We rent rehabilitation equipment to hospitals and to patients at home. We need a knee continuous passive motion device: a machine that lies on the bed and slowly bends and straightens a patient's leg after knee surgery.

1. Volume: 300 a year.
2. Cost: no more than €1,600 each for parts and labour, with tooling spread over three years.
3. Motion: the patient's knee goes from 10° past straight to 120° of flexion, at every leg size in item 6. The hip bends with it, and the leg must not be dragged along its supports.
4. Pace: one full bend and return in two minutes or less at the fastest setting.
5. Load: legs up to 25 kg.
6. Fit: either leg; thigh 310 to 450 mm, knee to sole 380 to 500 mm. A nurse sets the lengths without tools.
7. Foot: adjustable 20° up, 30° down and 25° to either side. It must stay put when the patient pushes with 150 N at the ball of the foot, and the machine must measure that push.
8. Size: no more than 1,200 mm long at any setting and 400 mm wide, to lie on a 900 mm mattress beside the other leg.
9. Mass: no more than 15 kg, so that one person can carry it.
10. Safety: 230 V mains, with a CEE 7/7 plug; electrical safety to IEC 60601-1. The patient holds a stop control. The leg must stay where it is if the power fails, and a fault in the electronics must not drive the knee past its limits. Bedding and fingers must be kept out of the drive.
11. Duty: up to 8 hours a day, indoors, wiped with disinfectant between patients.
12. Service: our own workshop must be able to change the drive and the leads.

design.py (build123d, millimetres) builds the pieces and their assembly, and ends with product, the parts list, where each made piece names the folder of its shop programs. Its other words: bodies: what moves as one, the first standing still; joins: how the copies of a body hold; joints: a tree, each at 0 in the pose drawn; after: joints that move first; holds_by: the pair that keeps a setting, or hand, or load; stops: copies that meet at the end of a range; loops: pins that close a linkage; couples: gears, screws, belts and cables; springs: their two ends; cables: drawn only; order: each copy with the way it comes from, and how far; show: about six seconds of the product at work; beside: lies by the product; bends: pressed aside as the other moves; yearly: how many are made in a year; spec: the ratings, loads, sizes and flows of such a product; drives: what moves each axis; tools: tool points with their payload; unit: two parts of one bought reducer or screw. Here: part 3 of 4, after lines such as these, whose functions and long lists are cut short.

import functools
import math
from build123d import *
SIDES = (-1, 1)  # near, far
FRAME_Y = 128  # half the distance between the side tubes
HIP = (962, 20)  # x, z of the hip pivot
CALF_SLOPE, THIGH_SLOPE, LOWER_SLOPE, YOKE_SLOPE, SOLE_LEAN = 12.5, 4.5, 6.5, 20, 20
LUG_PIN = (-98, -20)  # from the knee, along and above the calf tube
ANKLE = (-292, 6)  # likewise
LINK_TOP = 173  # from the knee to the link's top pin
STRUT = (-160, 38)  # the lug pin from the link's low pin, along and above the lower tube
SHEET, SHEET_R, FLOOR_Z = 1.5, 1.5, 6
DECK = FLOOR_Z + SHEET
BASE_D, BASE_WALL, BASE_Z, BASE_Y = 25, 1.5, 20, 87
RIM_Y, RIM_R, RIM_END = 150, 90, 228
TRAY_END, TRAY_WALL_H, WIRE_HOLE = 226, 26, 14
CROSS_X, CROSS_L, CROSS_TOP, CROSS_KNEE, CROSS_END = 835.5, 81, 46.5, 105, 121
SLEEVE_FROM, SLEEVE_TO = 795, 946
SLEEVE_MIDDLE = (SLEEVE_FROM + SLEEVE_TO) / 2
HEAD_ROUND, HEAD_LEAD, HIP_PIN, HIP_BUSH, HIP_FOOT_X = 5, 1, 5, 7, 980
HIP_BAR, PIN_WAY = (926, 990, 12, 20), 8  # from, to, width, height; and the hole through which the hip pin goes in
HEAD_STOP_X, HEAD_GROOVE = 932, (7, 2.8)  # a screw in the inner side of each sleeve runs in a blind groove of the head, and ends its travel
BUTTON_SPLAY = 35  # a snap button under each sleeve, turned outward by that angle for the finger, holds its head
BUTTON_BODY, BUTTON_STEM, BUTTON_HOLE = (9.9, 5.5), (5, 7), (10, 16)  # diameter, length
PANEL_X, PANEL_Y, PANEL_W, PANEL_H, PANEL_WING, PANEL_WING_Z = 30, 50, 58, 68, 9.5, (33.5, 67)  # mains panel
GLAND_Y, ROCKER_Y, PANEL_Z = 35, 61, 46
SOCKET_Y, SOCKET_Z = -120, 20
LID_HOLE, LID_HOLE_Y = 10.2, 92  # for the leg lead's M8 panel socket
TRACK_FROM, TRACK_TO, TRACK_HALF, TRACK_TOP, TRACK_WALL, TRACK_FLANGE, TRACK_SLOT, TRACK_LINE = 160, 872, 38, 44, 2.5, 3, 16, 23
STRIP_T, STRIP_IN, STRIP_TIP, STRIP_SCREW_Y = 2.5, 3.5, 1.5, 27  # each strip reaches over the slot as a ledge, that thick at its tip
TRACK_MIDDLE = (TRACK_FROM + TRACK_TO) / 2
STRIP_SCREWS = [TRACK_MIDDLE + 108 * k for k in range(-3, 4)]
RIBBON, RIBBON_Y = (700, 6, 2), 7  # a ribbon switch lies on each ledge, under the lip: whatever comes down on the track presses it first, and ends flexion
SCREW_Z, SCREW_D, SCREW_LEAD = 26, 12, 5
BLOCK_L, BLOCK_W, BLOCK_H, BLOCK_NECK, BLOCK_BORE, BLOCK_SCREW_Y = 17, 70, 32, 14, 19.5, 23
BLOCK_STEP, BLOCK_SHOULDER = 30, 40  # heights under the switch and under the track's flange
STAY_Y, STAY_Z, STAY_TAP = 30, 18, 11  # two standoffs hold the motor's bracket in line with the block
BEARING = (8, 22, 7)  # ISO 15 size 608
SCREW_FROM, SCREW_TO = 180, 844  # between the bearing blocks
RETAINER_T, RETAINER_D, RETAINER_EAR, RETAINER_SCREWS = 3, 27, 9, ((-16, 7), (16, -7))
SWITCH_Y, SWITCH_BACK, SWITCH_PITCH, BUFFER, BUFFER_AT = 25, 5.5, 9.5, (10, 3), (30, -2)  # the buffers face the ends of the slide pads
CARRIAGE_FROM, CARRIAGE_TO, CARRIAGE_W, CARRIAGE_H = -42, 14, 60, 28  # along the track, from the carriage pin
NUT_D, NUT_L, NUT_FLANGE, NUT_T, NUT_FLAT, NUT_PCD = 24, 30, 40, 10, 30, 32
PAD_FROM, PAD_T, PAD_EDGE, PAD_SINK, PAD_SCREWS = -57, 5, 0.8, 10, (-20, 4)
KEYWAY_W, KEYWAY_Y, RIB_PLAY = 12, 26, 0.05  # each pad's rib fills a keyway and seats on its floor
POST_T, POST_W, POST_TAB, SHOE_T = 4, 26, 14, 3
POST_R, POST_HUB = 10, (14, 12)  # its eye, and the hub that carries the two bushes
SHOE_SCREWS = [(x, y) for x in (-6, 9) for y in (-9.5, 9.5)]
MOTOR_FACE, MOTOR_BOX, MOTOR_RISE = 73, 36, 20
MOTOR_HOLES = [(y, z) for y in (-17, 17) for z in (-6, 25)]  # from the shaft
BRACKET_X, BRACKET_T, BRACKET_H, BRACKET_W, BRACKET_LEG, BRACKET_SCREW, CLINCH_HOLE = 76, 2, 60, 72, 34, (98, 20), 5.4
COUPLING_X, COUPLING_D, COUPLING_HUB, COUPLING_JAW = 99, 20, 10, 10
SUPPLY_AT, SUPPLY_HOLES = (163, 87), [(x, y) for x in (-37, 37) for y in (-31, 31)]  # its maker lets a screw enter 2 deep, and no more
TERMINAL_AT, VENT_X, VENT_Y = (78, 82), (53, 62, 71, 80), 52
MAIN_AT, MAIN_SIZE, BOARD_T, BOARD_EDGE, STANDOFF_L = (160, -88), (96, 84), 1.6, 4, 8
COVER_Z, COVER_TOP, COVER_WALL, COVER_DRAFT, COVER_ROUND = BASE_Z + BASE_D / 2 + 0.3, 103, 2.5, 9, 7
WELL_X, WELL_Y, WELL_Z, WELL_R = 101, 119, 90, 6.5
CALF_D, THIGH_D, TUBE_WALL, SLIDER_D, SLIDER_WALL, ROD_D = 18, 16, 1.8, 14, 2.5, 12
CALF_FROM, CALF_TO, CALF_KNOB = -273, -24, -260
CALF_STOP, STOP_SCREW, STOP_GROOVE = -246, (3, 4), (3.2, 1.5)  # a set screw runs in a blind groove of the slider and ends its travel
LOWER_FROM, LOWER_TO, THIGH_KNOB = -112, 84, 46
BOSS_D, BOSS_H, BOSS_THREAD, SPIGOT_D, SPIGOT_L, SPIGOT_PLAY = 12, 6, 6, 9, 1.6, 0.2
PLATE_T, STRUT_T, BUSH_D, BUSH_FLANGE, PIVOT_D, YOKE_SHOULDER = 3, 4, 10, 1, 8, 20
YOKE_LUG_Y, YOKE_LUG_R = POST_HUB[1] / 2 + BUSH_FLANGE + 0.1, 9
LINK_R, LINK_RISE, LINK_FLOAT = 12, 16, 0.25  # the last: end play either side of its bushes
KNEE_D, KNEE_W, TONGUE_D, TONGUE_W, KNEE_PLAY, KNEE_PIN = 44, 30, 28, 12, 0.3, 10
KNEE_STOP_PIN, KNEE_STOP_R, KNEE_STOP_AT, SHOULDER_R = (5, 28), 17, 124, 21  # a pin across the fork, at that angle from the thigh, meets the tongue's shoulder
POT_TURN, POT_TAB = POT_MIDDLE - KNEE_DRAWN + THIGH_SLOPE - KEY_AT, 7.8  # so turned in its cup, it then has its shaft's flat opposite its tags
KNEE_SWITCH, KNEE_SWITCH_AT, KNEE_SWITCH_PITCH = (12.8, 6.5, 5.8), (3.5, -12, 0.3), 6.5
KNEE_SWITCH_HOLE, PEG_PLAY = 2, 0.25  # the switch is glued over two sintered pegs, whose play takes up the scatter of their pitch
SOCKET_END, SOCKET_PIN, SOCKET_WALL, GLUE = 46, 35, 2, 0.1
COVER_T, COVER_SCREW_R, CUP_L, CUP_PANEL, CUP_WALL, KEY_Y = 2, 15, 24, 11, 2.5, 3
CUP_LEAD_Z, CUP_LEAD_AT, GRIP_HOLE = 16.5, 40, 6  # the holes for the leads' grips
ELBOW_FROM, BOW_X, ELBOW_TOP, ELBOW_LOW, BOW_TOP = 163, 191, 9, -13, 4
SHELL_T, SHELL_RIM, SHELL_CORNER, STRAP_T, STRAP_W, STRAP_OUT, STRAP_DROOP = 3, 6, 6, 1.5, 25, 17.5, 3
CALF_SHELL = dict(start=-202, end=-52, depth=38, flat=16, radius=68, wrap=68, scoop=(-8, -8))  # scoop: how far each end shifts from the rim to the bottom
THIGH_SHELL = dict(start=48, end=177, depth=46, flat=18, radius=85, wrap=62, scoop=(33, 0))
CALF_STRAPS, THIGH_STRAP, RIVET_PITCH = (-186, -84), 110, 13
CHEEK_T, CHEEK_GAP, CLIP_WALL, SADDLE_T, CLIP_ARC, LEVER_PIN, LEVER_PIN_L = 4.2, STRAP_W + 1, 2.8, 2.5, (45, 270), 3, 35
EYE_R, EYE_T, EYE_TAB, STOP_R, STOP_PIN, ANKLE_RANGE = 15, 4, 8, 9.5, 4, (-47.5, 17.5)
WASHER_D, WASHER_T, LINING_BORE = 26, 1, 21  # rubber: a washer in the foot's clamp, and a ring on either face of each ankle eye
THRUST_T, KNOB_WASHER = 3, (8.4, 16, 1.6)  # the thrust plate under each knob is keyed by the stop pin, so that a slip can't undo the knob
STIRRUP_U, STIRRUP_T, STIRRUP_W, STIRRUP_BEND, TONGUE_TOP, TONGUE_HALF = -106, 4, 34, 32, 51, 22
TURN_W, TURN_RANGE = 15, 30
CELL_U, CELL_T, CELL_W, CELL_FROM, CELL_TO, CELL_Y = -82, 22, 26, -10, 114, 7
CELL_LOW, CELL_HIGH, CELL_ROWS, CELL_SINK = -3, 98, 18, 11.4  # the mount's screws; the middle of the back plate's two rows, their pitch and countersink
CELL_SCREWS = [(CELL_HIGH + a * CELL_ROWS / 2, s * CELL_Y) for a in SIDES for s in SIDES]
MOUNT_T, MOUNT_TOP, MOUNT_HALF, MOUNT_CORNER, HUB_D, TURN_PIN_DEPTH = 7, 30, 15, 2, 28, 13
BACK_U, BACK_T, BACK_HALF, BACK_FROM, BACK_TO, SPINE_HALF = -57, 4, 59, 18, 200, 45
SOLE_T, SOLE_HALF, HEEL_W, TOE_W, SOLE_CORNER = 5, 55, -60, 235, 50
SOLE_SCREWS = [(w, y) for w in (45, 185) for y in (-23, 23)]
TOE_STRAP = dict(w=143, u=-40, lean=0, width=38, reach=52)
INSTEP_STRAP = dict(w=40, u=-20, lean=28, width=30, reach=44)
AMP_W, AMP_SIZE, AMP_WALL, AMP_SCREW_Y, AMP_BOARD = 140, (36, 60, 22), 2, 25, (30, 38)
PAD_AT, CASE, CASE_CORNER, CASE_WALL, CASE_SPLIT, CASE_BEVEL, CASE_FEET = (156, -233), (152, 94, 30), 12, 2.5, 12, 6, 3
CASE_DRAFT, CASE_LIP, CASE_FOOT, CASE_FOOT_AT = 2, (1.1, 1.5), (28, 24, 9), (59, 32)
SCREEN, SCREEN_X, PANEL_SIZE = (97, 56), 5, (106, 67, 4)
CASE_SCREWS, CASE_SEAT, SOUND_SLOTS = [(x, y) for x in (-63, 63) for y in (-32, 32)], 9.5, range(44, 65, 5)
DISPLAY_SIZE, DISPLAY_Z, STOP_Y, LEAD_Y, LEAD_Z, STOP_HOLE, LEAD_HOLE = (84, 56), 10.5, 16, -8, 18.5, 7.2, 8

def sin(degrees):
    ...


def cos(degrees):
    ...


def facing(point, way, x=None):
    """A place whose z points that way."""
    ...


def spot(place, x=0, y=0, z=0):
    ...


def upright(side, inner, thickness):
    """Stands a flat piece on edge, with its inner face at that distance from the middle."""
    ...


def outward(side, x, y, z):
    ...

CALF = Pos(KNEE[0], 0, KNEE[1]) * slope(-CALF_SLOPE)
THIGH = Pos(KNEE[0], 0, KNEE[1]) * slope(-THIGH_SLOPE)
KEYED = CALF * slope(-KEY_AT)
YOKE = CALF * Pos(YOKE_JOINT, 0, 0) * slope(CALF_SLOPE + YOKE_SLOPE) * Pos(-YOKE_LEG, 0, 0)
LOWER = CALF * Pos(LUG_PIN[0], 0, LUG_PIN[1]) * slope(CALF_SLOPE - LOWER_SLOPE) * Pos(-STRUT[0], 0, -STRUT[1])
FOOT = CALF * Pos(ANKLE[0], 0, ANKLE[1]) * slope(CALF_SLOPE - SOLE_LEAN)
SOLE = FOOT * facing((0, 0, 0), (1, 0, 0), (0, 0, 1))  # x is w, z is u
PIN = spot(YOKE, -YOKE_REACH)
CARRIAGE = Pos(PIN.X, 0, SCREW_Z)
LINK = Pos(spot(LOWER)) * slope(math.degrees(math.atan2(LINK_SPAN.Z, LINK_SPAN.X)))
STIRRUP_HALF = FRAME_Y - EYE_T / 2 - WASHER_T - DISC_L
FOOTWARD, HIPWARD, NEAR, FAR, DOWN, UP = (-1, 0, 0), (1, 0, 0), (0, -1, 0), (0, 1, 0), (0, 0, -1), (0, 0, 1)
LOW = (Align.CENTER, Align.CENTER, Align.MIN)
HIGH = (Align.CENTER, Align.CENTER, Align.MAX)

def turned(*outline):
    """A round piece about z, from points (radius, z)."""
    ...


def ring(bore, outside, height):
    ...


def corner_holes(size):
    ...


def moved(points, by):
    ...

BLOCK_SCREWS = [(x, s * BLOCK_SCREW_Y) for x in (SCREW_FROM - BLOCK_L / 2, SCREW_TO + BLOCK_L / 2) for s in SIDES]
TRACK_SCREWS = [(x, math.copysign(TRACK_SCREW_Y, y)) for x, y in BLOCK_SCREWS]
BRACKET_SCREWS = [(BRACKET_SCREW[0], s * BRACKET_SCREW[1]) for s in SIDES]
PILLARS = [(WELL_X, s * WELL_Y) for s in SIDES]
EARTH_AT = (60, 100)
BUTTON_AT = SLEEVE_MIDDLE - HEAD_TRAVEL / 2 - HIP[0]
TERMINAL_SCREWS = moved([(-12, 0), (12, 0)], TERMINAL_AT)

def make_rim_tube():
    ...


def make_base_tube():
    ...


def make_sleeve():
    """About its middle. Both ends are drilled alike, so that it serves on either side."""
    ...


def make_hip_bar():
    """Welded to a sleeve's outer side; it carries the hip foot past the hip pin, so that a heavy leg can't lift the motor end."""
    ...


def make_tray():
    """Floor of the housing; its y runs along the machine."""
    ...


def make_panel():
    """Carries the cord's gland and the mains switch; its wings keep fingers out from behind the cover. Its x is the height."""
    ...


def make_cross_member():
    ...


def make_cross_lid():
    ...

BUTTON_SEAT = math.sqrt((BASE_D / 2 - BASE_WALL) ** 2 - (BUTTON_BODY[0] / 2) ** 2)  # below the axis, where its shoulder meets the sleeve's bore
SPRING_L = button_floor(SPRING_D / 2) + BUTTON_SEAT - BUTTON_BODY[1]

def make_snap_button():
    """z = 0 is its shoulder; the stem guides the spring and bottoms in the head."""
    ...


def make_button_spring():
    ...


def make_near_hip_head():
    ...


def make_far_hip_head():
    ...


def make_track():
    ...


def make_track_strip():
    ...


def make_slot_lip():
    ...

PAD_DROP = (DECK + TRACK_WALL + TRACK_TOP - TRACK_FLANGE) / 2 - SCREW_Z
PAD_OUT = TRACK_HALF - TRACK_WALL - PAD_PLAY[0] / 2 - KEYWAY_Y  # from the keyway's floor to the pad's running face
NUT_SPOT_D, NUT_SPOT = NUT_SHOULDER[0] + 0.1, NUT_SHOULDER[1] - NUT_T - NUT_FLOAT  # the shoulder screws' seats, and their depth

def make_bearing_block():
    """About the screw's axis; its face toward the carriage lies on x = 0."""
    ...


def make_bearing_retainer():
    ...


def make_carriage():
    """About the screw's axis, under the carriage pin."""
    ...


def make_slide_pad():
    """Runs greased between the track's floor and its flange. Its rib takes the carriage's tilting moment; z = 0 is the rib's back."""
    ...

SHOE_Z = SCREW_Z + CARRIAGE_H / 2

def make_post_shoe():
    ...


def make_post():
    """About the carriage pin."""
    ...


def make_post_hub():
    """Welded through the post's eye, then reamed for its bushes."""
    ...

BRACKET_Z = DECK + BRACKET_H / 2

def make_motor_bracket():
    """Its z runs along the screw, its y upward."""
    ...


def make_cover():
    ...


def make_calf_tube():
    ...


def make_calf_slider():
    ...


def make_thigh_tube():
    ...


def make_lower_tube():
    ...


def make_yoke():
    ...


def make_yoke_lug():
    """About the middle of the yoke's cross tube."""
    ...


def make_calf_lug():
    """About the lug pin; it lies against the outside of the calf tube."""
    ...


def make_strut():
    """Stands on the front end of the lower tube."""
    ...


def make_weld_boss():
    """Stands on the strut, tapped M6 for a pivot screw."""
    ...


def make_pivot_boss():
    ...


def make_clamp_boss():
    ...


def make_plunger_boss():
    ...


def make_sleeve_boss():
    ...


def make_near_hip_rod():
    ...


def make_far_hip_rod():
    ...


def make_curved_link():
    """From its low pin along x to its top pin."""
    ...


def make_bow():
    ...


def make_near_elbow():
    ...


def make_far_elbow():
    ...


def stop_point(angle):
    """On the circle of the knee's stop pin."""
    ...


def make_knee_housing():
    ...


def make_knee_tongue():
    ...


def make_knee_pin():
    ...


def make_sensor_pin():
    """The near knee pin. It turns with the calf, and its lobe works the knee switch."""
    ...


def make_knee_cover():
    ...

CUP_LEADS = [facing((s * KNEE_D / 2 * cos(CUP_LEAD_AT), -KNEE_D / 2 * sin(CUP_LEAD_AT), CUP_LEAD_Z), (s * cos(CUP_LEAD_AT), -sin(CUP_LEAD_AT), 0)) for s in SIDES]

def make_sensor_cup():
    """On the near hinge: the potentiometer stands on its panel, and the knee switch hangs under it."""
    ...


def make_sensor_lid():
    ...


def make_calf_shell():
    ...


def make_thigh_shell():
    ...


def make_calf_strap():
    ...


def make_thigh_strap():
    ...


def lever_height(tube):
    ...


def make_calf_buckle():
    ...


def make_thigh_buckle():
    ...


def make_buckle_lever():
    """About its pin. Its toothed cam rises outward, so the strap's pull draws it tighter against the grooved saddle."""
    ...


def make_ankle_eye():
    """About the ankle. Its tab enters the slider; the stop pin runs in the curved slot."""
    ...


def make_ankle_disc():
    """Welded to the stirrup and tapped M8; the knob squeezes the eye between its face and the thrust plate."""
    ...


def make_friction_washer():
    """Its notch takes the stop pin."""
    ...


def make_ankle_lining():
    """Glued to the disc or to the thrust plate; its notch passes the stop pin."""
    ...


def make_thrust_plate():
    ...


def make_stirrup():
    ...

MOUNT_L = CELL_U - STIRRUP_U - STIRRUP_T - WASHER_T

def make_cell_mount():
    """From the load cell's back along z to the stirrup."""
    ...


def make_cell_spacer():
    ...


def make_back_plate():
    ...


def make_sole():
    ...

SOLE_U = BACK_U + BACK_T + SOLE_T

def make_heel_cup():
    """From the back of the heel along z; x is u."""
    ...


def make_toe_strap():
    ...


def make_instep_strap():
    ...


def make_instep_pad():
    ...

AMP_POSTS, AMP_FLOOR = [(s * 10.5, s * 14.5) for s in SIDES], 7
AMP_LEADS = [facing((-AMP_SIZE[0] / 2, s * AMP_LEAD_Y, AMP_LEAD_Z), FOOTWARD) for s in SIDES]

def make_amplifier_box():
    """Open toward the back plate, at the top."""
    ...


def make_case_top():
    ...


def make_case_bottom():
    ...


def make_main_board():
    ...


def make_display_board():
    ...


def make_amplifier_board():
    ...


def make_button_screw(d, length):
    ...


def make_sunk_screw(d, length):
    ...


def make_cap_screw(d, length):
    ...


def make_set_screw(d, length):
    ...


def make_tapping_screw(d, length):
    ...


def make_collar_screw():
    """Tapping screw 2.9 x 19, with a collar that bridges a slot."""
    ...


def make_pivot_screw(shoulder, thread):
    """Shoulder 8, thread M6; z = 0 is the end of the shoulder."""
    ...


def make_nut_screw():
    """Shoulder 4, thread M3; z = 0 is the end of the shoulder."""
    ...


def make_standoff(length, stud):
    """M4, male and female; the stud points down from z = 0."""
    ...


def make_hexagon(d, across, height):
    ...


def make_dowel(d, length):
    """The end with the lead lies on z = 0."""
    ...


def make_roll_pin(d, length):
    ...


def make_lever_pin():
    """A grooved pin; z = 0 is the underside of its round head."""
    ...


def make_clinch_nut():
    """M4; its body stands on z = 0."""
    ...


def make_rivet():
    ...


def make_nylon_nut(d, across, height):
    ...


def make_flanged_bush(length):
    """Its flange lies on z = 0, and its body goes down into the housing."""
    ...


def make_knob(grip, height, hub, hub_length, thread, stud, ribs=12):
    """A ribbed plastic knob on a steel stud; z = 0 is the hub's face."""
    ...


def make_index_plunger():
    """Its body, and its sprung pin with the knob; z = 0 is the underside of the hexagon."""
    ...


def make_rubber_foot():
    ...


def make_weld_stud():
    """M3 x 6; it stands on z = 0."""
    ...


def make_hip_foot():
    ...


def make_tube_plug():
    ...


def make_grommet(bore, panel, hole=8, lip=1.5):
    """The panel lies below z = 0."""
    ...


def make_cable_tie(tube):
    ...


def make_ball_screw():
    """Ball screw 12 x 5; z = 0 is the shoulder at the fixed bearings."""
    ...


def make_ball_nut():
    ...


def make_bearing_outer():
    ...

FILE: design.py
def make_circlip():
    with BuildPart() as clip:
        add(ring(7.6, 10.8, 0.8))
        Box(8, 1.2, 2, align=(Align.MIN, Align.CENTER, Align.CENTER), mode=Mode.SUBTRACT)
    return clip.part


def make_gear_motor():
    """Worm gearbox with its motor and encoder; the shaft runs along x from the mounting face."""
    with BuildPart() as motor:
        with BuildSketch(Plane.YZ):
            with Locations((0, 12)):
                RectangleRounded(48, 56, 6)
        extrude(amount=-MOTOR_BOX)
        with Locations(outward(-1, -MOTOR_BOX / 2 - 2, 24, MOTOR_RISE)):
            add(turned((0, -2), (18, -2), (18, 2), (21, 2), (21, 66), (20, 67), (18, 67), (18, 79), (17, 80), (0, 80)))
        with Locations([facing((0, y, z), (1, 0, 0)) for y, z in MOTOR_HOLES]):
            Cylinder(4 / 2, 9, align=HIGH, mode=Mode.SUBTRACT)
        with Locations(facing((0, 0, 0), (1, 0, 0))):
            Cylinder(4.05, 20, align=HIGH, mode=Mode.SUBTRACT)
    return motor.part


def make_motor_shaft():
    with BuildPart() as shaft:
        with Locations((0, 0, -20)):
            Cylinder(4, 20 + COUPLING_X - COUPLING_JAW / 2 - MOTOR_FACE, align=LOW)
        with Locations((3.5, 0, 10)):
            Box(2, 8, 20, align=(Align.MIN, Align.CENTER, Align.MIN), mode=Mode.SUBTRACT)
    return shaft.part


def make_coupling_hub(bore):
    """Half of a jaw coupling; z = 0 is the middle of the spider."""
    with BuildPart() as hub:
        with Locations((0, 0, COUPLING_JAW / 2)):
            Cylinder(COUPLING_D / 2, COUPLING_HUB, align=LOW)
        with BuildSketch(Plane.XY.offset(COUPLING_JAW / 2)):
            Circle(COUPLING_D / 2)
            Rectangle(COUPLING_D, 5, rotation=45, mode=Mode.INTERSECT)
            Circle(5.5, mode=Mode.SUBTRACT)
        extrude(amount=1 - COUPLING_JAW)
        Hole(bore / 2)
        with Locations(facing((0, 0, (COUPLING_JAW + COUPLING_HUB) / 2), (1, 0, 0))):
            Cylinder(4 / 2, COUPLING_D, align=LOW, mode=Mode.SUBTRACT)
    return hub.part


def make_coupling_spider():
    with BuildPart() as spider:
        with BuildSketch():
            Circle(COUPLING_D / 2 - 0.2)
            for turn in (45, -45):
                Rectangle(COUPLING_D + 1, 5.1, rotation=turn, mode=Mode.SUBTRACT)
            Circle(5.4)
            Circle(3.3, mode=Mode.SUBTRACT)
        extrude(amount=COUPLING_JAW / 2 - 0.3, both=True)
    return spider.part


def make_motor_bush():
    """A rubber grommet round a steel sleeve; z = 0 is the gearbox's face."""
    gap = BRACKET_X - MOTOR_FACE
    return turned((2.1, 0), (5.5, 0), (5.5, gap), (4, gap), (4, gap + BRACKET_T), (5.5, gap + BRACKET_T), (5.5, 2 * gap + BRACKET_T), (2.1, 2 * gap + BRACKET_T))


def make_limit_switch():
    """Subminiature switch 20 x 10, between its holes; the lever lies at +y."""
    with BuildPart() as switch:
        with BuildSketch():
            with Locations((0, 2.2)):
                Rectangle(19.8, 10.2)
            with Locations([(s * SWITCH_PITCH / 2, 0) for s in SIDES]):
                Circle(2.35 / 2, mode=Mode.SUBTRACT)
        extrude(amount=6.4)
        with Locations([(x, -6, 3.2) for x in (-8, 0.8, 8)]):
            Box(0.5, 6.4, 3.2)
    return switch.part


def make_switch_lever():
    with BuildPart() as lever:
        with Locations(Location((8.6, 7.6, 3.2), (0, 0, -12.5))):
            Cylinder(0.3, 3.6)
            Box(16, 0.3, 3.6, align=(Align.MAX, Align.CENTER, Align.CENTER))
    return lever.part


LEAF, LEAF_ROOT, LEAF_FOOT = (12.8, 0.3, 3.2), (-5.4, 5.3, KNEE_SWITCH[2] / 2), 2.8  # the knee switch's lever, and how deep its foot sits in the case
LEAF_SLOPE = 10  # 7 where the switch opens


def make_knee_switch():
    """Subminiature switch 13 x 6, between its holes; the lever lies at +y."""
    with BuildPart() as switch:
        with BuildSketch():
            with Locations((0, 1.75)):
                Rectangle(*KNEE_SWITCH[:2])
            with GridLocations(KNEE_SWITCH_PITCH, 1, 2, 1):
                Circle(KNEE_SWITCH_HOLE / 2, mode=Mode.SUBTRACT)
        extrude(amount=KNEE_SWITCH[2])
        with Locations([(x, -3.2, KNEE_SWITCH[2] / 2) for x in (-5.1, 0, 5.1)]):
            Box(0.5, 3.5, 1.2)
        with Locations(LEAF_ROOT):
            Box(LEAF[1], LEAF_FOOT, LEAF[2], align=(Align.CENTER, Align.MAX, Align.CENTER), mode=Mode.SUBTRACT)
    return switch.part


def make_knee_lever():
    """The switch opens with the lever's tip 6.8 above its holes, within 1.5 either way; as the knee stands, the lobe has begun to press it."""
    with BuildPart() as lever:
        with Locations(LEAF_ROOT):
            Box(LEAF[1], LEAF_FOOT, LEAF[2], align=(Align.CENTER, Align.MAX, Align.CENTER))
        with Locations(Location(LEAF_ROOT, (0, 0, LEAF_SLOPE))):
            Cylinder(LEAF[1] / 2, LEAF[2])
            Box(*LEAF, align=(Align.MIN, Align.CENTER, Align.CENTER))
    return lever.part


def make_ribbon_switch():
    with BuildPart() as ribbon:
        Box(*RIBBON, align=LOW)
        fillet(ribbon.edges().filter_by(Axis.X).group_by(Axis.Z)[-1], 1.5)
    return ribbon.part


def make_power_supply():
    with BuildPart() as supply:
        with Locations((-8.5, 0, 0)):
            Box(82, 82, 30, align=LOW)
        Box(99, 82, 5, align=LOW)
        with Locations((40, -14, 0)):
            Box(15, 49, 17, align=LOW)
            with GridLocations(1, 9.5, 1, 6):
                Box(15, 1.5, 25, align=LOW)
        with Locations((-8.5, 0, 30)):
            with GridLocations(12, 12, 6, 6):
                Box(7, 7, 2, mode=Mode.SUBTRACT)
        with Locations(SUPPLY_HOLES):
            Cylinder(3 / 2, 4, align=LOW, mode=Mode.SUBTRACT)
    return supply.part


def make_fuse_terminal():
    with BuildPart() as terminal:
        Box(32, 22, 4, align=LOW)
        Box(16, 22, 18, align=LOW)
        with Locations((0, -6, 18), (0, 2, 18)):
            Box(14, 7, 10, align=LOW)  # fuse carriers
        with Locations([(x - TERMINAL_AT[0], 0, 0) for x, _ in TERMINAL_SCREWS]):
            Cylinder(3 / 2, 4, align=LOW, mode=Mode.SUBTRACT)
    return terminal.part


def make_rocker_switch():
    with BuildPart() as switch:
        add(turned((0, -17), (9.9, -17), (9.9, 0), (11.5, 0), (11, 2), (0, 2)))
        with BuildSketch(Plane.XZ):
            Polygon((-10.7, -SHEET), (-9, -12), (9, -12), (10.7, -SHEET), align=None)
        extrude(amount=2, both=True)  # sprung wings
        with Locations(Location((0, 0, 2), (0, 10, 0))):
            Cylinder(8, 4)
        with Locations([(x, y, -20) for x in (-4, 4) for y in (-4, 4)]):
            Box(0.8, 4.8, 7)
    return switch.part


def make_gland():
    with BuildPart() as gland:
        add(turned((2.75, -8), (6, -8), (6, 0), (7.5, 0), (7.5, 14), (5.5, 20), (4, 27), (2.75, 27)))
        add(make_hexagon(6, 15, 4))
    return gland.part


def make_round_socket():
    """M12 panel socket; z = 0 is the panel's back."""
    return turned((0, -8), (5, -8), (5, -2), (7.5, -2), (7.5, 0), (6, 0), (6, 9.5), (4.8, 9.5), (4.8, 1), (0, 1))


def make_round_plug():
    with BuildPart() as plug:
        add(turned((0, 1), (4.7, 1), (4.7, 9.6), (6, 9.6), (6, 4.5), (8, 4.5), (8, 15), (6.5, 15), (6.5, 19), (7.5, 19), (7.5, 30), (6, 32), (6, 36), (4, 44), (0, 44)))
        with Locations((0, 0, 19)):
            with PolarLocations(7.8, 12):
                Cylinder(0.8, 11, align=LOW, mode=Mode.SUBTRACT)
    return plug.part


def make_lead_socket():
    """M8 panel socket, fitted from behind; z = 0 is the panel's back."""
    return turned((0, -9), (5, -9), (5, -2), (6.5, -2), (6.5, 0), (5, 0), (5, 8), (4, 8), (4, 1), (0, 1))


LEAD_PLUG = (18, 22)  # height of its bend, length of its arm


def make_lead_plug():
    """Angled M8 plug, moulded on its lead, which leaves along x."""
    height, arm = LEAD_PLUG
    with BuildPart() as plug:
        add(turned((0, 1), (4, 1), (4, 8.2), (5, 8.2), (5, 12.5), (4.5, 12.5), (4.5, height), (0, height)))
        with Locations((0, 0, height)):
            Sphere(4.5)
        with Locations(facing((0, 0, height), HIPWARD)):
            add(turned((0, 0), (4.5, 0), (4.5, arm - 10), (2.5, arm), (0, arm)))
    return plug.part


def make_dust_cap():
    """Stands on its strap above the plug."""
    with BuildPart() as cap:
        add(ring(12.8, 16, 2))
        with BuildSketch(Plane.XZ):
            with BuildLine():
                outer = ThreePointArc((7.5, 0), (17, 5), (19, 13))
                inner = ThreePointArc((7.5, 1.5), (15.7, 5.8), (17.5, 13))
                Line(outer @ 0, inner @ 0)
                Line(outer @ 1, inner @ 1)
            make_face()
        extrude(amount=2, both=True)
        with Locations(facing((17, 3, 18), (0, -1, 0))):
            add(turned((0, 0), (7.5, 0), (7.5, 8), (6, 8), (6, 2), (0, 2)))
    return cap.part


def make_mains_plug():
    with BuildPart() as plug:
        add(turned((0, 0), (18, 0), (18, 18), (12, 32), (5, 45), (4, 58), (0, 58)))
        with Locations([(s * 9.5, 0, 0) for s in SIDES]):
            Cylinder(2.4, 19, align=HIGH)
    return plug.part


def make_potentiometer():
    """z = 0 is the panel's back; the shaft points to +z."""
    with BuildPart() as pot:
        add(turned((0, -8.5), (8.25, -8.5), (8.25, 0), (3.5, 0), (3.5, 7), (3.05, 7), (3.05, -1.5), (0, -1.5)))
        with Locations((0, -9, -2)):
            Box(15, 8, 1.2)
        with Locations([(x, -14.5, -2) for x in (-5, 0, 5)]):
            Box(1.6, 5, 0.5)
        with Locations((POT_TAB, 0, 0.5)):
            Box(0.9, 2.4, 2)
    return pot.part


def make_potentiometer_shaft():
    with BuildPart() as shaft:
        with Locations((0, 0, -1.4)):
            Cylinder(3, 26.4, align=LOW)
        with Locations((0, 1.5, 15)):
            Box(6, 3, 10, align=(Align.CENTER, Align.MIN, Align.MIN), mode=Mode.SUBTRACT)
    return shaft.part


CELL_HOLES = [(w, s * CELL_Y) for w in (CELL_LOW, CELL_LOW + CELL_ROWS) for s in SIDES] + CELL_SCREWS


def make_load_cell():
    """A single-point cell along x; its top end bears the sole."""
    with BuildPart() as cell:
        with BuildSketch(Plane.XZ):
            Polygon((CELL_FROM, 0), (CELL_TO, 0), (CELL_TO, CELL_T), (CELL_FROM, CELL_T), align=None)
            with Locations([(57 + s * 17, CELL_T / 2) for s in SIDES]):
                Circle(7.5, mode=Mode.SUBTRACT)
            with Locations((57, CELL_T / 2)):
                Rectangle(34, 8, mode=Mode.SUBTRACT)
        extrude(amount=CELL_W / 2, both=True)
        with Locations([(w, y, CELL_T) for w, y in CELL_HOLES]):
            Hole(5 / 2)
    return cell.part


def make_touch_screen():
    with BuildPart() as screen:
        Box(*PANEL_SIZE, align=HIGH)
    return screen.part


def make_stop_button():
    return turned((0, -16), (3, -16), (3, -8), (3.5, -8), (3.5, 0), (4.8, 0), (4.8, 1), (2.5, 1), (2.5, 2.6), (6, 2.6), (6, 3.8), (4.5, 4.6), (0, 4.6))


# ================================================================ leads
def run(body, *points):
    """A plain stretch of cable on one body."""
    points = [Vector(p) for p in points]
    return [[body, tuple(p), tuple((points[min(k + 1, len(points) - 1)] - points[max(k - 1, 0)]).normalized())] for k, p in enumerate(points)]


def coil(bodies, points, radius, pitch):
    """A coiled stretch along those points; it passes from one of the bodies to the next."""
    path = Edge.make_spline([Vector(p) for p in points])
    steps, side, stops = 4 * round(path.length / pitch), Vector(0, 0.3, 1), []
    for k in range(steps + 1):
        middle, ahead = path @ (k / steps), path % (k / steps)
        side = (side - ahead * side.dot(ahead)).normalized()
        out = side * cos(90 * k) + ahead.cross(side) * sin(90 * k)
        way = ahead.cross(out) * 2 * math.pi * radius + ahead * pitch
        stops.append([bodies[k * len(bodies) // (steps + 1)], tuple(middle + out * radius), tuple(way.normalized())])
    return stops


def cable(diameter, colour, *stretches):
    return {"d": diameter, "finish": colour + " rubber", "through": [stop for stretch in stretches for stop in stretch]}


def copies(name, *numbers):
    return [f"{name}-{n}" for n in numbers]


def both(*names):
    return [f"{name}-{n}" for name in names for n in (1, 2)]


def put(what, way=None, travel=30, **more):
    what = [what] if isinstance(what, str) else list(what)
    return {"put": what, **({"from": list(way), "travel": travel} if way else {}), **more}


def group(name, steps, way=None, travel=30, **more):
    return [{"group": name, "steps": steps}, put("@" + name, way, travel, **more)]


def toward(place, x, y, z):
    return tuple(spot(place, x, y, z) - spot(place))


def tapped(d, pitch, start, end, male=False):
    return {"male": male, "d": d, "pitch": pitch, "from": list(start), "to": list(end)}


def made(folder, material, finish, *threads, **more):
    return {"folder": folder, "material": material, "finish": finish, **({"threads": list(threads)} if threads else {}), **more}


def bought(name, material, finish, grams, *threads):
    return {"bought": name, "material": material, "finish": finish, "grams": grams, **({"threads": list(threads)} if threads else {})}


def along(x, y=0):
    return facing((x, y, SCREW_Z), (1, 0, 0), (0, 1, 0))


def under(x, y, z=FLOOR_Z):
    return facing((x, y, z), DOWN)


def handed(side):
    """A tube whose bosses look outward on that side."""
    return Pos(0, side * FRAME_Y, 0) * Rot(0 if side > 0 else 180, 0, 0)


def knee_face(side, way):
    return THIGH * facing((0, side * FRAME_Y + way * KNEE_W / 2, 0), (0, way, 0), (cos(CALF_SLOPE), 0, -sin(CALF_SLOPE)))


def foot_strap_place(strap):
    return SOLE * Pos(strap["w"], 0, strap["u"]) * Rot(0, strap["lean"], 0) * Pos(0, 0, strap["reach"]) * Rot(180, 0, 0)


BLOCKS = [Pos(SCREW_FROM, 0, SCREW_Z), Pos(SCREW_TO, 0, SCREW_Z) * Rot(0, 0, 180)]
SWITCHES = [block * Pos(-SWITCH_BACK, SWITCH_Y, BLOCK_STEP - SCREW_Z) * Rot(0, 0, -90) for block in BLOCKS]
TURNS = {-1: Rot(0, 0, 180), 1: Rot(0, 0, 0)}
BOSS_Y = FRAME_Y + THIGH_D / 2
PIVOTS = [LOWER * outward(s, STRUT[0], FRAME_Y + STRUT_T / 2, STRUT[1]) for s in SIDES] + [place * outward(s, x, BOSS_Y, 0) for place, x in ((LOWER, 0), (THIGH, LINK_TOP)) for s in SIDES]
CALF_CLAMPS = [CALF * Pos(CALF_KNOB, s * FRAME_Y, 0) for s in SIDES]
THIGH_CLAMPS = [LOWER * outward(s, THIGH_KNOB, FRAME_Y, 0) for s in SIDES]
LENGTH_KNOBS = [place * Pos(0, 0, SLIDER_D / 2 + 16) for place in CALF_CLAMPS]
PLUNGERS = [place * Pos(0, 0, THIGH_D / 2 + BOSS_H) for place in THIGH_CLAMPS]
BUTTONS = [Pos(0, s * FRAME_Y, BASE_Z) * Rot(s * BUTTON_SPLAY, 0, 0) * under(HIP[0] + BUTTON_AT, 0, -BUTTON_SEAT) for s in SIDES]
HEAD_STOPS = [outward(-s, HEAD_STOP_X, BASE_D / 2 - FRAME_Y, BASE_Z) for s in SIDES]
ANKLES = [FOOT * outward(s, 0, FRAME_Y + EYE_T / 2 + WASHER_T, 0) for s in SIDES]  # under the thrust plates
ANKLE_KNOBS = [place * Pos(0, 0, THRUST_T + KNOB_WASHER[2]) for place in ANKLES]
TURN_KNOB = SOLE * Pos(TURN_W, 0, STIRRUP_U - THRUST_T) * Rot(180, 0, 0)
CALF_BUCKLES = [CALF * Pos(x, s * FRAME_Y, 0) * TURNS[s] for x in CALF_STRAPS for s in SIDES]
THIGH_BUCKLES = [THIGH * Pos(THIGH_STRAP, s * FRAME_Y, 0) * TURNS[s] for s in SIDES]
LEVERS = [place * Pos(0, 0, lever_height(CALF_D)) for place in CALF_BUCKLES] + [place * Pos(0, 0, lever_height(THIGH_D)) for place in THIGH_BUCKLES]
KNEE_COVERS, SENSOR = [knee_face(-1, 1), knee_face(1, -1), knee_face(1, 1)], knee_face(-1, -1)
POT, KNEE_LIMIT = SENSOR * Pos(0, 0, CUP_PANEL) * Rot(0, 0, POT_TURN) * Rot(180, 0, 0), SENSOR * Pos(KNEE_SWITCH_AT)
MOUNT = SOLE * Pos(0, 0, CELL_U) * Rot(180, 0, 0)
AMP = SOLE * Pos(AMP_W, 0, BACK_U - AMP_SIZE[2])
PAD = Pos(*PAD_AT, 0)
CASE_END = PAD * facing((-CASE[0] / 2, 0, CASE_SPLIT), (-cos(CASE_DRAFT), 0, sin(CASE_DRAFT)), FAR) * Pos(0, CASE_SPLIT - LEAD_Z, 0)
STOP = CASE_END * Pos(STOP_Y, 0, 0)
SOCKET = facing((TRAY_END - SHEET, SOCKET_Y, SOCKET_Z), (1, 0, 0), UP)
LEAD_SOCKET = Pos(CROSS_X, -LID_HOLE_Y, CROSS_TOP) * Rot(0, 0, -150)

GLAND = facing((PANEL_X, GLAND_Y, PANEL_Z), (-1, 0, 0), (0, 1, 0))
HIP_BAR_Y = FRAME_Y + (BASE_D + HIP_BAR[2]) / 2
HIP_FEET = [under(HIP_FOOT_X, s * HIP_BAR_Y, BASE_Z - BASE_D / 2) for s in SIDES]
MAIN_Z, WELL_UNDER = FLOOR_Z + STANDOFF_L, WELL_Z - COVER_WALL
TIE_X, LOWER_TIE_X, MAINS_PLUG = -210, -34, (-290, 102, 18)

if __name__ == "__main__":
    m3x4, m3x5, m3x6, m3x20, m3x25, m4x8, m4x12, m4x16, m5x10, m5x12, m6x10 = (make_button_screw(*size) for size in ((3, 4), (3, 5), (3, 6), (3, 20), (3, 25), (4, 8), (4, 12), (4, 16), (5, 10), (5, 12), (6, 10)))
    sunk_m3x5, sunk_m3x8, sunk_m4x12, sunk_m4x16, sunk_m5x20 = (make_sunk_screw(*size) for size in ((3, 5), (3, 8), (4, 12), (4, 16), (5, 20)))
    cap_m2x10, cap_m4x8, cap_m5x20, set_m4x6, nut_screw = make_cap_screw(2, 10), make_cap_screw(4, 8), make_cap_screw(5, 20), make_set_screw(4, 6), make_nut_screw()
    tapping_6, tapping_9, tapping_13 = (make_tapping_screw(*size) for size in ((2.2, 6.5), (2.9, 9.5), (2.9, 13)))
    length_knob, length_stud = make_knob(22, 9, 10, 1, 6, 16)
    plunger_body, plunger = make_index_plunger()
    ankle_knob, ankle_stud = make_knob(36, 16, 28, 24, 8, 20, ribs=28)
    turn_knob, turn_stud = make_knob(34, 17, 14, 11, 8, 20)
    base_tube, sleeve, lid, strip, lip, block, pad = make_base_tube(), make_sleeve(), make_cross_lid(), make_track_strip(), make_slot_lip(), make_bearing_block(), make_slide_pad()
    calf_tube, slider, thigh_tube, lower_tube, yoke_lug, calf_lug, strut, boss = make_calf_tube(), make_calf_slider(), make_thigh_tube(), make_lower_tube(), make_yoke_lug(), make_calf_lug(), make_strut(), make_weld_boss()
    link, housing, tongue, knee_cover, eye, disc = make_curved_link(), make_knee_housing(), make_knee_tongue(), make_knee_cover(), make_ankle_eye(), make_ankle_disc()
    calf_strap, calf_buckle, thigh_buckle, lever, rivet = make_calf_strap(), make_calf_buckle(), make_thigh_buckle(), make_buckle_lever(), make_rivet()
    foot, plug, switch, switch_lever, motor_bush, pivot_screw, bush = make_rubber_foot(), make_tube_plug(), make_limit_switch(), make_switch_lever(), make_motor_bush(), make_pivot_screw(6, 7), make_flanged_bush(5.5)
    inner_ring, outer_ring, socket_pin, lever_pin = ring(BEARING[0], 12.5, BEARING[2]), make_bearing_outer(), make_roll_pin(3, 4), make_lever_pin()
    button, spring, lining, thrust_plate, ribbon = make_snap_button(), make_button_spring(), make_ankle_lining(), make_thrust_plate(), make_ribbon_switch()
    pivot_boss, clamp_boss, plunger_boss, sleeve_boss, collar_screw = make_pivot_boss(), make_clamp_boss(), make_plunger_boss(), make_sleeve_boss(), make_collar_screw()
    bearings = [along(x) for x in (SCREW_FROM - BEARING[2], SCREW_FROM - 2 * BEARING[2], SCREW_TO)]
    assembly = Compound(children=[
        Pos(0, 0, FLOOR_Z) * Rot(0, 0, -90) * make_tray(),  # Tray-1
        Pos(0, 0, BASE_Z) * make_rim_tube(),  # Rim tube-1
        facing((PANEL_X + SHEET, PANEL_Y, 0), FOOTWARD, UP) * make_panel(),  # Mains panel-1
        *[Pos(0, s * BASE_Y, BASE_Z) * base_tube for s in SIDES],  # Base tube
        Pos(CROSS_X, 0, FLOOR_Z) * Rot(0, 0, -90) * make_cross_member(),  # Cross member-1
        *[Pos(CROSS_X, s * (TRACK_HALF + 0.5), CROSS_TOP) * TURNS[s] * lid for s in SIDES],  # Cross lid
        *[Pos(SLEEVE_MIDDLE, s * FRAME_Y, BASE_Z) * TURNS[s] * sleeve for s in SIDES],  # Sleeve
        *[place * sleeve_boss for place in HEAD_STOPS],  # Sleeve boss
        *[Pos(sum(HIP_BAR[:2]) / 2, s * HIP_BAR_Y, BASE_Z - BASE_D / 2) * make_hip_bar() for s in SIDES],  # Hip bar
        *[place * Pos(0, 0, BOSS_H) * m6x10 for place in HEAD_STOPS],  # Head stop screw
        *[facing((x, s * y, BASE_Z), (way, 0, 0)) * plug for x, y, way in ((RIM_END, RIM_Y, 1), (SLEEVE_FROM, FRAME_Y, -1)) for s in SIDES],  # Tube plug
        facing((HIP[0], -FRAME_Y, HIP[1]), HIPWARD, UP) * make_near_hip_head(),  # Near hip head-1
        facing((HIP[0], FRAME_Y, HIP[1]), HIPWARD, UP) * make_far_hip_head(),  # Far hip head-1
        *[outward(s, HIP[0], FRAME_Y - 10, HIP[1]) * make_dowel(HIP_PIN, 20) for s in SIDES],  # Hip pin
        *[place * button for place in BUTTONS],  # Snap button
        *[place * Pos(0, 0, -BUTTON_BODY[1] - SPRING_L) * spring for place in BUTTONS],  # Button spring
        *[Pos(x, y, FLOOR_Z) * foot for x, y in PILLARS],  # Rubber foot
        *[under(x, y, FLOOR_Z - 2.5) * m4x12 for x, y in PILLARS],  # Foot screw
        *[place * make_weld_stud() for place in HIP_FEET],  # Foot stud
        *[place * make_hip_foot() for place in HIP_FEET],  # Hip foot
        LEAD_SOCKET * make_lead_socket(),  # Lead socket-1
        LEAD_SOCKET * Pos(0, 0, SHEET) * make_hexagon(10, 12, 2.5),  # Lead nut-1
        LEAD_SOCKET * make_lead_plug(),  # Lead plug-1
        Pos(CROSS_X, LID_HOLE_Y, CROSS_TOP + SHEET) * make_grommet(0, SHEET, LID_HOLE),  # Blind grommet-1
        Location() * make_track(),  # Track-1
        *[Pos(TRACK_MIDDLE, 0, TRACK_TOP) * TURNS[s] * strip for s in SIDES],  # Track strip
        *[Pos(TRACK_MIDDLE, 0, TRACK_TOP) * TURNS[s] * lip for s in SIDES],  # Slot lip
        *[Pos(TRACK_MIDDLE, s * RIBBON_Y, TRACK_TOP + STRIP_T) * ribbon for s in SIDES],  # Ribbon switch
        *[Pos(x, s * STRIP_SCREW_Y, TRACK_TOP + STRIP_T) * sunk_m3x5 for s in SIDES for x in STRIP_SCREWS],  # Strip screw
        *[place * block for place in BLOCKS],  # Bearing block
        *[under(x, y) * m5x10 for x, y in BLOCK_SCREWS],  # Block screw
        *[under(x, y, DECK) * cap_m4x8 for x, y in TRACK_SCREWS],  # Track screw
        along(SCREW_FROM) * make_bearing_retainer(),  # Bearing retainer-1
        *[facing((SCREW_FROM - BLOCK_L, y, SCREW_Z + z), FOOTWARD) * m3x20 for y, z in RETAINER_SCREWS],  # Retainer screw
        *[place * outer_ring for place in bearings],  # Bearing outer ring
        *[place * inner_ring for place in bearings],  # Bearing inner ring
        *[place * facing((0, s * BUFFER_AT[0], BUFFER_AT[1]), HIPWARD) * Cylinder(BUFFER[0] / 2, BUFFER[1], align=LOW) for place in BLOCKS for s in SIDES],  # Buffer
        *[place * switch for place in SWITCHES],  # Limit switch
        *[place * switch_lever for place in SWITCHES],  # Switch lever
        *[place * Pos(s * SWITCH_PITCH / 2, 0, 6.4) * cap_m2x10 for place in SWITCHES for s in SIDES],  # Switch screw
        along(SCREW_FROM) * make_ball_screw(),  # Ball screw-1
        along(SCREW_FROM - 2 * BEARING[2] - 4) * make_hexagon(8, 13, 4),  # Lock nut-1
        along(SCREW_TO + BEARING[2] + 0.05) * make_circlip(),  # Circlip-1
        along(PIN.X + CARRIAGE_FROM) * make_ball_nut(),  # Ball nut-1
        *[facing((PIN.X + CARRIAGE_FROM + NUT_SPOT, s * NUT_PCD / 2, SCREW_Z), (-1, 0, 0)) * nut_screw for s in SIDES],  # Nut screw
        CARRIAGE * make_carriage(),  # Carriage-1
        *[CARRIAGE * outward(s, 0, KEYWAY_Y, PAD_DROP) * pad for s in SIDES],  # Slide pad
        *[CARRIAGE * outward(s, x, KEYWAY_Y + PAD_OUT - 0.5, PAD_DROP) * sunk_m4x16 for s in SIDES for x in PAD_SCREWS],  # Pad screw
        Pos(PIN.X, 0, SHOE_Z) * make_post_shoe(),  # Post shoe-1
        *[Pos(PIN.X + x, y, SHOE_Z + SHOE_T) * sunk_m4x12 for x, y in SHOE_SCREWS],  # Shoe screw
        Pos(PIN) * upright(1, -POST_T / 2, POST_T) * make_post(),  # Post-1
        facing(PIN, FAR) * make_post_hub(),  # Post hub-1
        *[outward(s, PIN.X, POST_HUB[1] / 2, PIN.Z) * bush for s in SIDES],  # Post bush
        Pos(MOTOR_FACE, 0, SCREW_Z) * make_gear_motor(),  # Gear motor-1
        along(MOTOR_FACE) * make_motor_shaft(),  # Motor shaft-1
        facing((BRACKET_X, 0, BRACKET_Z), (1, 0, 0), (0, 1, 0)) * make_motor_bracket(),  # Motor bracket-1
        *[along(MOTOR_FACE) * Pos(y, z) * motor_bush for y, z in MOTOR_HOLES],  # Motor bush
        *[along(2 * BRACKET_X + BRACKET_T - MOTOR_FACE) * Pos(y, z) * m4x16 for y, z in MOTOR_HOLES],  # Motor screw
        *[under(x, y) * m4x8 for x, y in BRACKET_SCREWS],  # Bracket screw
        *[Pos(x, y, DECK + BRACKET_T) * make_clinch_nut() for x, y in BRACKET_SCREWS],  # Bracket nut
        *[facing((SCREW_FROM - BLOCK_L, s * STAY_Y, STAY_Z), FOOTWARD) * make_standoff(SCREW_FROM - BLOCK_L - BRACKET_X - BRACKET_T, 8) for s in SIDES],  # Motor stay
        *[facing((BRACKET_X, s * STAY_Y, STAY_Z), FOOTWARD) * m4x8 for s in SIDES],  # Stay screw
        facing((COUPLING_X, 0, SCREW_Z), (-1, 0, 0), (0, 1, 0)) * make_coupling_hub(8),  # Motor hub-1
        along(COUPLING_X) * make_coupling_hub(6),  # Screw hub-1
        along(COUPLING_X) * make_coupling_spider(),  # Coupling spider-1
        *[outward(1, COUPLING_X + s * (COUPLING_JAW + COUPLING_HUB) / 2, flat + 6, SCREW_Z) * set_m4x6 for s, flat in ((-1, 3.5), (1, 2.5))],  # Hub screw
        Pos(*SUPPLY_AT, DECK) * Rot(0, 0, 180) * make_power_supply(),  # Power supply-1
        Pos(*TERMINAL_AT, DECK) * make_fuse_terminal(),  # Fuse terminal-1
        *[under(x, y) * ring(3.2, 7, 0.5) for x, y in moved(SUPPLY_HOLES, SUPPLY_AT)],  # Supply washer
        *[under(x, y, FLOOR_Z - 0.5) * m3x4 for x, y in moved(SUPPLY_HOLES, SUPPLY_AT)],  # Supply screw
        *[under(x, y) * m3x5 for x, y in TERMINAL_SCREWS],  # Terminal screw
        under(*EARTH_AT) * m4x8,  # Earth screw-1
        Pos(*EARTH_AT, DECK) * ring(4.3, 9, 0.8),  # Earth tag-1
        Pos(*EARTH_AT, DECK + 0.8) * make_hexagon(4, 7, 3.2),  # Earth nut-1
        GLAND * make_gland(),  # Cord gland-1
        GLAND * Pos(0, 0, -SHEET - 4) * make_hexagon(12, 15, 4),  # Gland nut-1
        facing((PANEL_X, ROCKER_Y, PANEL_Z), (-1, 0, 0), UP) * make_rocker_switch(),  # Mains switch-1
        facing(MAINS_PLUG, (1, 0, 0), (0, 1, 0)) * make_mains_plug(),  # Mains plug-1
        *[Pos(x, y, FLOOR_Z) * ring(3, 4.2, STANDOFF_L) for x, y in moved(corner_holes(MAIN_SIZE), MAIN_AT)],  # Board standoff
        Pos(*MAIN_AT, MAIN_Z) * make_main_board(),  # Main board-1
        *[Pos(x, y, MAIN_Z + BOARD_T) * m3x6 for x, y in moved(corner_holes(MAIN_SIZE), MAIN_AT)],  # Board screw
        SOCKET * make_round_socket(),  # Controller socket-1
        SOCKET * Pos(0, 0, SHEET) * make_hexagon(12, 14, 2),  # Socket nut-1
        SOCKET * make_round_plug(),  # Controller plug-1
        SOCKET * Pos(0, 0, 16) * make_dust_cap(),  # Dust cap-1
        *[Pos(x, y, DECK) * make_hexagon(4, 7, WELL_UNDER - DECK) for x, y in PILLARS],  # Cover pillar
        Pos(WELL_X, 0, DECK + BRACKET_H) * make_standoff(WELL_UNDER - DECK - BRACKET_H, 6),  # Middle pillar-1
        under(WELL_X, 0, DECK + BRACKET_H - BRACKET_T) * make_hexagon(4, 7, 3.2),  # Pillar nut-1
        Location() * make_cover(),  # Cover-1
        *[Pos(WELL_X, y, WELL_Z) * m4x8 for y in (-WELL_Y, 0, WELL_Y)],  # Cover screw
        YOKE * make_yoke(),  # Yoke-1
        *[YOKE * upright(s, YOKE_LUG_Y, PLATE_T) * yoke_lug for s in SIDES],  # Yoke lug
        facing((PIN.X, YOKE_SHOULDER - YOKE_LUG_Y - PLATE_T, PIN.Z), NEAR) * make_pivot_screw(YOKE_SHOULDER, 10),  # Yoke screw-1
        outward(1, PIN.X, YOKE_LUG_Y + PLATE_T, PIN.Z) * ring(6.4, 12, 1.6),  # Yoke washer-1
        outward(1, PIN.X, YOKE_LUG_Y + PLATE_T + 1.6, PIN.Z) * make_nylon_nut(6, 10, 5.2),  # Yoke nut-1
        *[CALF * Pos(0, s * FRAME_Y, 0) * calf_tube for s in SIDES],  # Calf tube
        *[CALF * Pos(LUG_PIN[0], 0, LUG_PIN[1]) * upright(s, FRAME_Y + CALF_D / 2, PLATE_T) * calf_lug for s in SIDES],  # Calf lug
        *[LOWER * handed(s) * lower_tube for s in SIDES],  # Lower tube
        *[LOWER * upright(s, FRAME_Y - STRUT_T / 2, STRUT_T) * strut for s in SIDES],  # Strut
        *[THIGH * handed(s) * thigh_tube for s in SIDES],  # Thigh tube
        *[place * boss for place in PIVOTS[:2]],  # Weld boss
        *[place * pivot_boss for place in PIVOTS[2:]],  # Pivot boss
        *[place * Pos(0, 0, CALF_D / 2) * clamp_boss for place in CALF_CLAMPS],  # Clamp boss
        *[place * Pos(0, 0, THIGH_D / 2) * plunger_boss for place in THIGH_CLAMPS],  # Plunger boss
        *[place * under(0, 0, BOSS_H + play + BUSH_FLANGE) * bush for places, play in ((PIVOTS[:2], 0), (PIVOTS[2:], LINK_FLOAT)) for place in places],  # Pivot bush
        *[place * Pos(0, 0, BOSS_H) * pivot_screw for place in PIVOTS],  # Pivot screw
        *[place * length_knob for place in LENGTH_KNOBS],  # Length knob
        *[place * length_stud for place in LENGTH_KNOBS],  # Length stud
        *[place * plunger_body for place in PLUNGERS],  # Plunger body
        *[place * plunger for place in PLUNGERS],  # Thigh knob
        LOWER * Pos(0, -FRAME_Y, 0) * make_near_hip_rod(),  # Near hip rod-1
        LOWER * Pos(0, FRAME_Y, 0) * make_far_hip_rod(),  # Far hip rod-1
        *[outward(s, HIP[0], FRAME_Y - ROD_D / 2, HIP[1]) * ring(HIP_PIN + 0.04, HIP_BUSH, ROD_D) for s in SIDES],  # Hip bush
        *[LINK * upright(s, BOSS_Y + BOSS_H + LINK_FLOAT + BUSH_FLANGE, PLATE_T) * link for s in SIDES],  # Curved link
        THIGH * Pos(0, -FRAME_Y, 0) * make_near_elbow(),  # Near elbow-1
        THIGH * Pos(0, FRAME_Y, 0) * make_far_elbow(),  # Far elbow-1
        THIGH * Pos(BOW_X, 0, 0) * make_bow(),  # Bow-1
        *[THIGH * Pos(BOW_X, s * FRAME_Y, ELBOW_TOP) * m5x12 for s in SIDES],  # Bow screw
        *[THIGH * Pos(0, s * FRAME_Y, 0) * housing for s in SIDES],  # Knee housing
        *[CALF * Pos(0, s * FRAME_Y, 0) * tongue for s in SIDES],  # Knee tongue
        *[place * facing((x, s * FRAME_Y, TUBE_WALL - d / 2), DOWN) * socket_pin for place, x, d in ((CALF, -SOCKET_PIN, CALF_D), (THIGH, SOCKET_PIN, THIGH_D), (THIGH, LINK_TOP, THIGH_D)) for s in SIDES],  # Socket pin
        KEYED * facing((0, -FRAME_Y, 0), NEAR, DOWN) * make_sensor_pin(),  # Sensor pin-1
        KEYED * facing((0, FRAME_Y, 0), NEAR, DOWN) * make_knee_pin(),  # Knee pin-1
        *[THIGH * Pos(stop_point(KNEE_STOP_AT)) * outward(s, 0, FRAME_Y - KNEE_STOP_PIN[1] / 2, 0) * make_dowel(*KNEE_STOP_PIN) for s in SIDES],  # Knee stop pin
        KEYED * facing((0, -FRAME_Y - KEY_Y, -1.5 - 12), DOWN) * make_set_screw(3, 12),  # Near key screw-1
        KEYED * facing((0, FRAME_Y - KEY_Y, 2.8 - 16), DOWN) * make_set_screw(3, 16),  # Far key screw-1
        *[place * knee_cover for place in KNEE_COVERS],  # Knee cover
        *[place * Pos(s * COVER_SCREW_R, 0, COVER_T) * tapping_9 for place in KNEE_COVERS for s in SIDES],  # Knee screw
        *[SENSOR * Pos(s * COVER_SCREW_R, 0, CUP_PANEL) * collar_screw for s in SIDES],  # Cup screw
        SENSOR * make_sensor_cup(),  # Sensor cup-1
        SENSOR * Pos(0, 0, CUP_L) * make_sensor_lid(),  # Sensor lid-1
        *[SENSOR * place * make_grommet(3, CUP_WALL + 0.4, GRIP_HOLE, 1) for place in CUP_LEADS],  # Cup grip
        KNEE_LIMIT * make_knee_switch(),  # Knee switch-1
        KNEE_LIMIT * make_knee_lever(),  # Knee lever-1
        POT * make_potentiometer(),  # Potentiometer-1
        POT * Pos(0, 0, 2) * make_hexagon(7, 10, 2),  # Potentiometer nut-1
        KEYED * outward(1, 0, -FRAME_Y - KNEE_W / 2 - CUP_PANEL, 0) * make_potentiometer_shaft(),  # Potentiometer shaft-1
        CALF * Pos((CALF_SHELL["start"] + CALF_SHELL["end"]) / 2, 0, -CALF_SHELL["depth"]) * make_calf_shell(),  # Calf shell-1
        THIGH * Pos((THIGH_SHELL["start"] + THIGH_SHELL["end"]) / 2, 0, -THIGH_SHELL["depth"]) * make_thigh_shell(),  # Thigh shell-1
        *[CALF * Pos(x, 0, -CALF_SHELL["depth"] - STRAP_T) * calf_strap for x in CALF_STRAPS],  # Calf strap
        THIGH * Pos(THIGH_STRAP, 0, -THIGH_SHELL["depth"] - STRAP_T) * make_thigh_strap(),  # Thigh strap-1
        *[place * Pos(x + s * RIVET_PITCH / 2, 0, SHELL_T - sizes["depth"]) * rivet for place, sizes, xs in ((CALF, CALF_SHELL, CALF_STRAPS), (THIGH, THIGH_SHELL, [THIGH_STRAP])) for x in xs for s in SIDES],  # Strap rivet
        *[place * calf_buckle for place in CALF_BUCKLES],  # Calf buckle
        *[place * thigh_buckle for place in THIGH_BUCKLES],  # Thigh buckle
        *[place * Pos(0, 0, d / 2 - TUBE_WALL) * socket_pin for places, d in ((CALF_BUCKLES, CALF_D), (THIGH_BUCKLES, THIGH_D)) for place in places],  # Saddle pin
        *[place * lever for place in LEVERS],  # Buckle lever
        *[place * facing((CHEEK_GAP / 2 + CHEEK_T, 0, 0), (1, 0, 0)) * lever_pin for place in LEVERS],  # Lever pin
        CALF * facing((TIE_X, -FRAME_Y, 0), (1, 0, 0), (0, -1, 0)) * make_cable_tie(CALF_D),  # Calf tie-1
        LOWER * facing((LOWER_TIE_X, -FRAME_Y, 0), (1, 0, 0), UP) * make_cable_tie(THIGH_D),  # Lower tie-1
        *[CALF * Pos(0, s * FRAME_Y, 0) * slider for s in SIDES],  # Calf slider
        *[CALF * outward(1, CALF_STOP, s * FRAME_Y + SLIDER_D / 2 - STOP_GROOVE[1] + 0.2 + STOP_SCREW[1], 0) * make_set_screw(*STOP_SCREW) for s in SIDES],  # Slider stop screw
        *[CALF * Pos(ANKLE[0], 0, ANKLE[1]) * upright(s, FRAME_Y - EYE_T / 2, EYE_T) * eye for s in SIDES],  # Ankle eye
        SOLE * Pos(0, 0, STIRRUP_U) * make_stirrup(),  # Stirrup-1
        *[FOOT * outward(s, 0, STIRRUP_HALF, 0) * disc for s in SIDES],  # Ankle disc
        *[FOOT * outward(s, -STOP_R, STIRRUP_HALF + 1.5, 0) * make_dowel(STOP_PIN, 16) for s in SIDES],  # Ankle stop pin
        *[place * Pos(0, 0, z) * lining for z in (-EYE_T - 2 * WASHER_T, -WASHER_T) for place in ANKLES],  # Ankle lining
        MOUNT * Pos(TURN_W, 0, MOUNT_L) * Rot(0, 0, 180) * make_friction_washer(),  # Friction washer-1
        *[place * thrust_plate for place in [*ANKLES, TURN_KNOB * Pos(0, 0, -THRUST_T) * Rot(0, 0, 180)]],  # Thrust plate
        *[place * Pos(0, 0, THRUST_T) * ring(*KNOB_WASHER) for place in ANKLES],  # Ankle washer
        *[place * ankle_knob for place in ANKLE_KNOBS],  # Ankle knob
        *[place * ankle_stud for place in ANKLE_KNOBS],  # Ankle stud
        TURN_KNOB * turn_knob,  # Rotation knob-1
        TURN_KNOB * turn_stud,  # Rotation stud-1
        MOUNT * make_cell_mount(),  # Cell mount-1
        MOUNT * Pos(TURN_W + STOP_R, 0, MOUNT_L + 0.5 - TURN_PIN_DEPTH) * make_dowel(STOP_PIN, 20),  # Rotation stop pin-1
        *[MOUNT * Pos(CELL_LOW, s * CELL_Y, MOUNT_T) * cap_m5x20 for s in SIDES],  # Mount screw
        SOLE * Pos(0, 0, CELL_U) * make_load_cell(),  # Load cell-1
        SOLE * Pos(CELL_HIGH, 0, CELL_U + CELL_T) * make_cell_spacer(),  # Cell spacer-1
        SOLE * Pos(0, 0, BACK_U) * make_back_plate(),  # Back plate-1
        SOLE * Pos(0, 0, BACK_U + BACK_T) * make_sole(),  # Sole-1
        *[SOLE * Pos(w, y, SOLE_U) * sunk_m3x8 for w, y in SOLE_SCREWS],  # Sole screw
        *[SOLE * Pos(w, y, BACK_U + BACK_T - 0.1) * sunk_m5x20 for w, y in CELL_SCREWS],  # Cell screw
        FOOT * Pos(0, 0, HEEL_W) * make_heel_cup(),  # Heel cup-1
        foot_strap_place(TOE_STRAP) * make_toe_strap(),  # Toe strap-1
        foot_strap_place(INSTEP_STRAP) * make_instep_strap(),  # Instep strap-1
        foot_strap_place(INSTEP_STRAP) * Pos(0, 0, STRAP_T) * make_instep_pad(),  # Instep pad-1
        AMP * make_amplifier_box(),  # Amplifier box-1
        AMP * Pos(0, 0, AMP_FLOOR) * make_amplifier_board(),  # Amplifier board-1
        *[AMP * place * make_grommet(3, AMP_WALL, GRIP_HOLE, 1) for place in AMP_LEADS],  # Box grip
        *[AMP * under(0, s * AMP_SCREW_Y, 0) * m3x25 for s in SIDES],  # Box screw
        *[AMP * Pos(x, y, AMP_FLOOR + BOARD_T) * tapping_6 for x, y in AMP_POSTS],  # Amplifier screw
        PAD * make_case_bottom(),  # Case bottom-1
        PAD * make_case_top(),  # Case top-1
        PAD * Pos(SCREEN_X, 0, CASE[2] - CASE_WALL) * make_touch_screen(),  # Touch screen-1
        PAD * Pos(0, 0, DISPLAY_Z) * make_display_board(),  # Display board-1
        *[PAD * Pos(x, y, DISPLAY_Z + BOARD_T) * tapping_6 for x, y in corner_holes(DISPLAY_SIZE)],  # Display screw
        *[PAD * under(x, y, CASE_SEAT) * tapping_13 for x, y in CASE_SCREWS],  # Case screw

        STOP * make_stop_button(),  # Stop button-1
        STOP * Pos(0, 0, -CASE_WALL - 2) * make_hexagon(7, 9, 2),  # Button nut-1
        CASE_END * Pos(LEAD_Y, 0, 0) * make_grommet(4.2, CASE_WALL),  # Case grommet-1
    ])
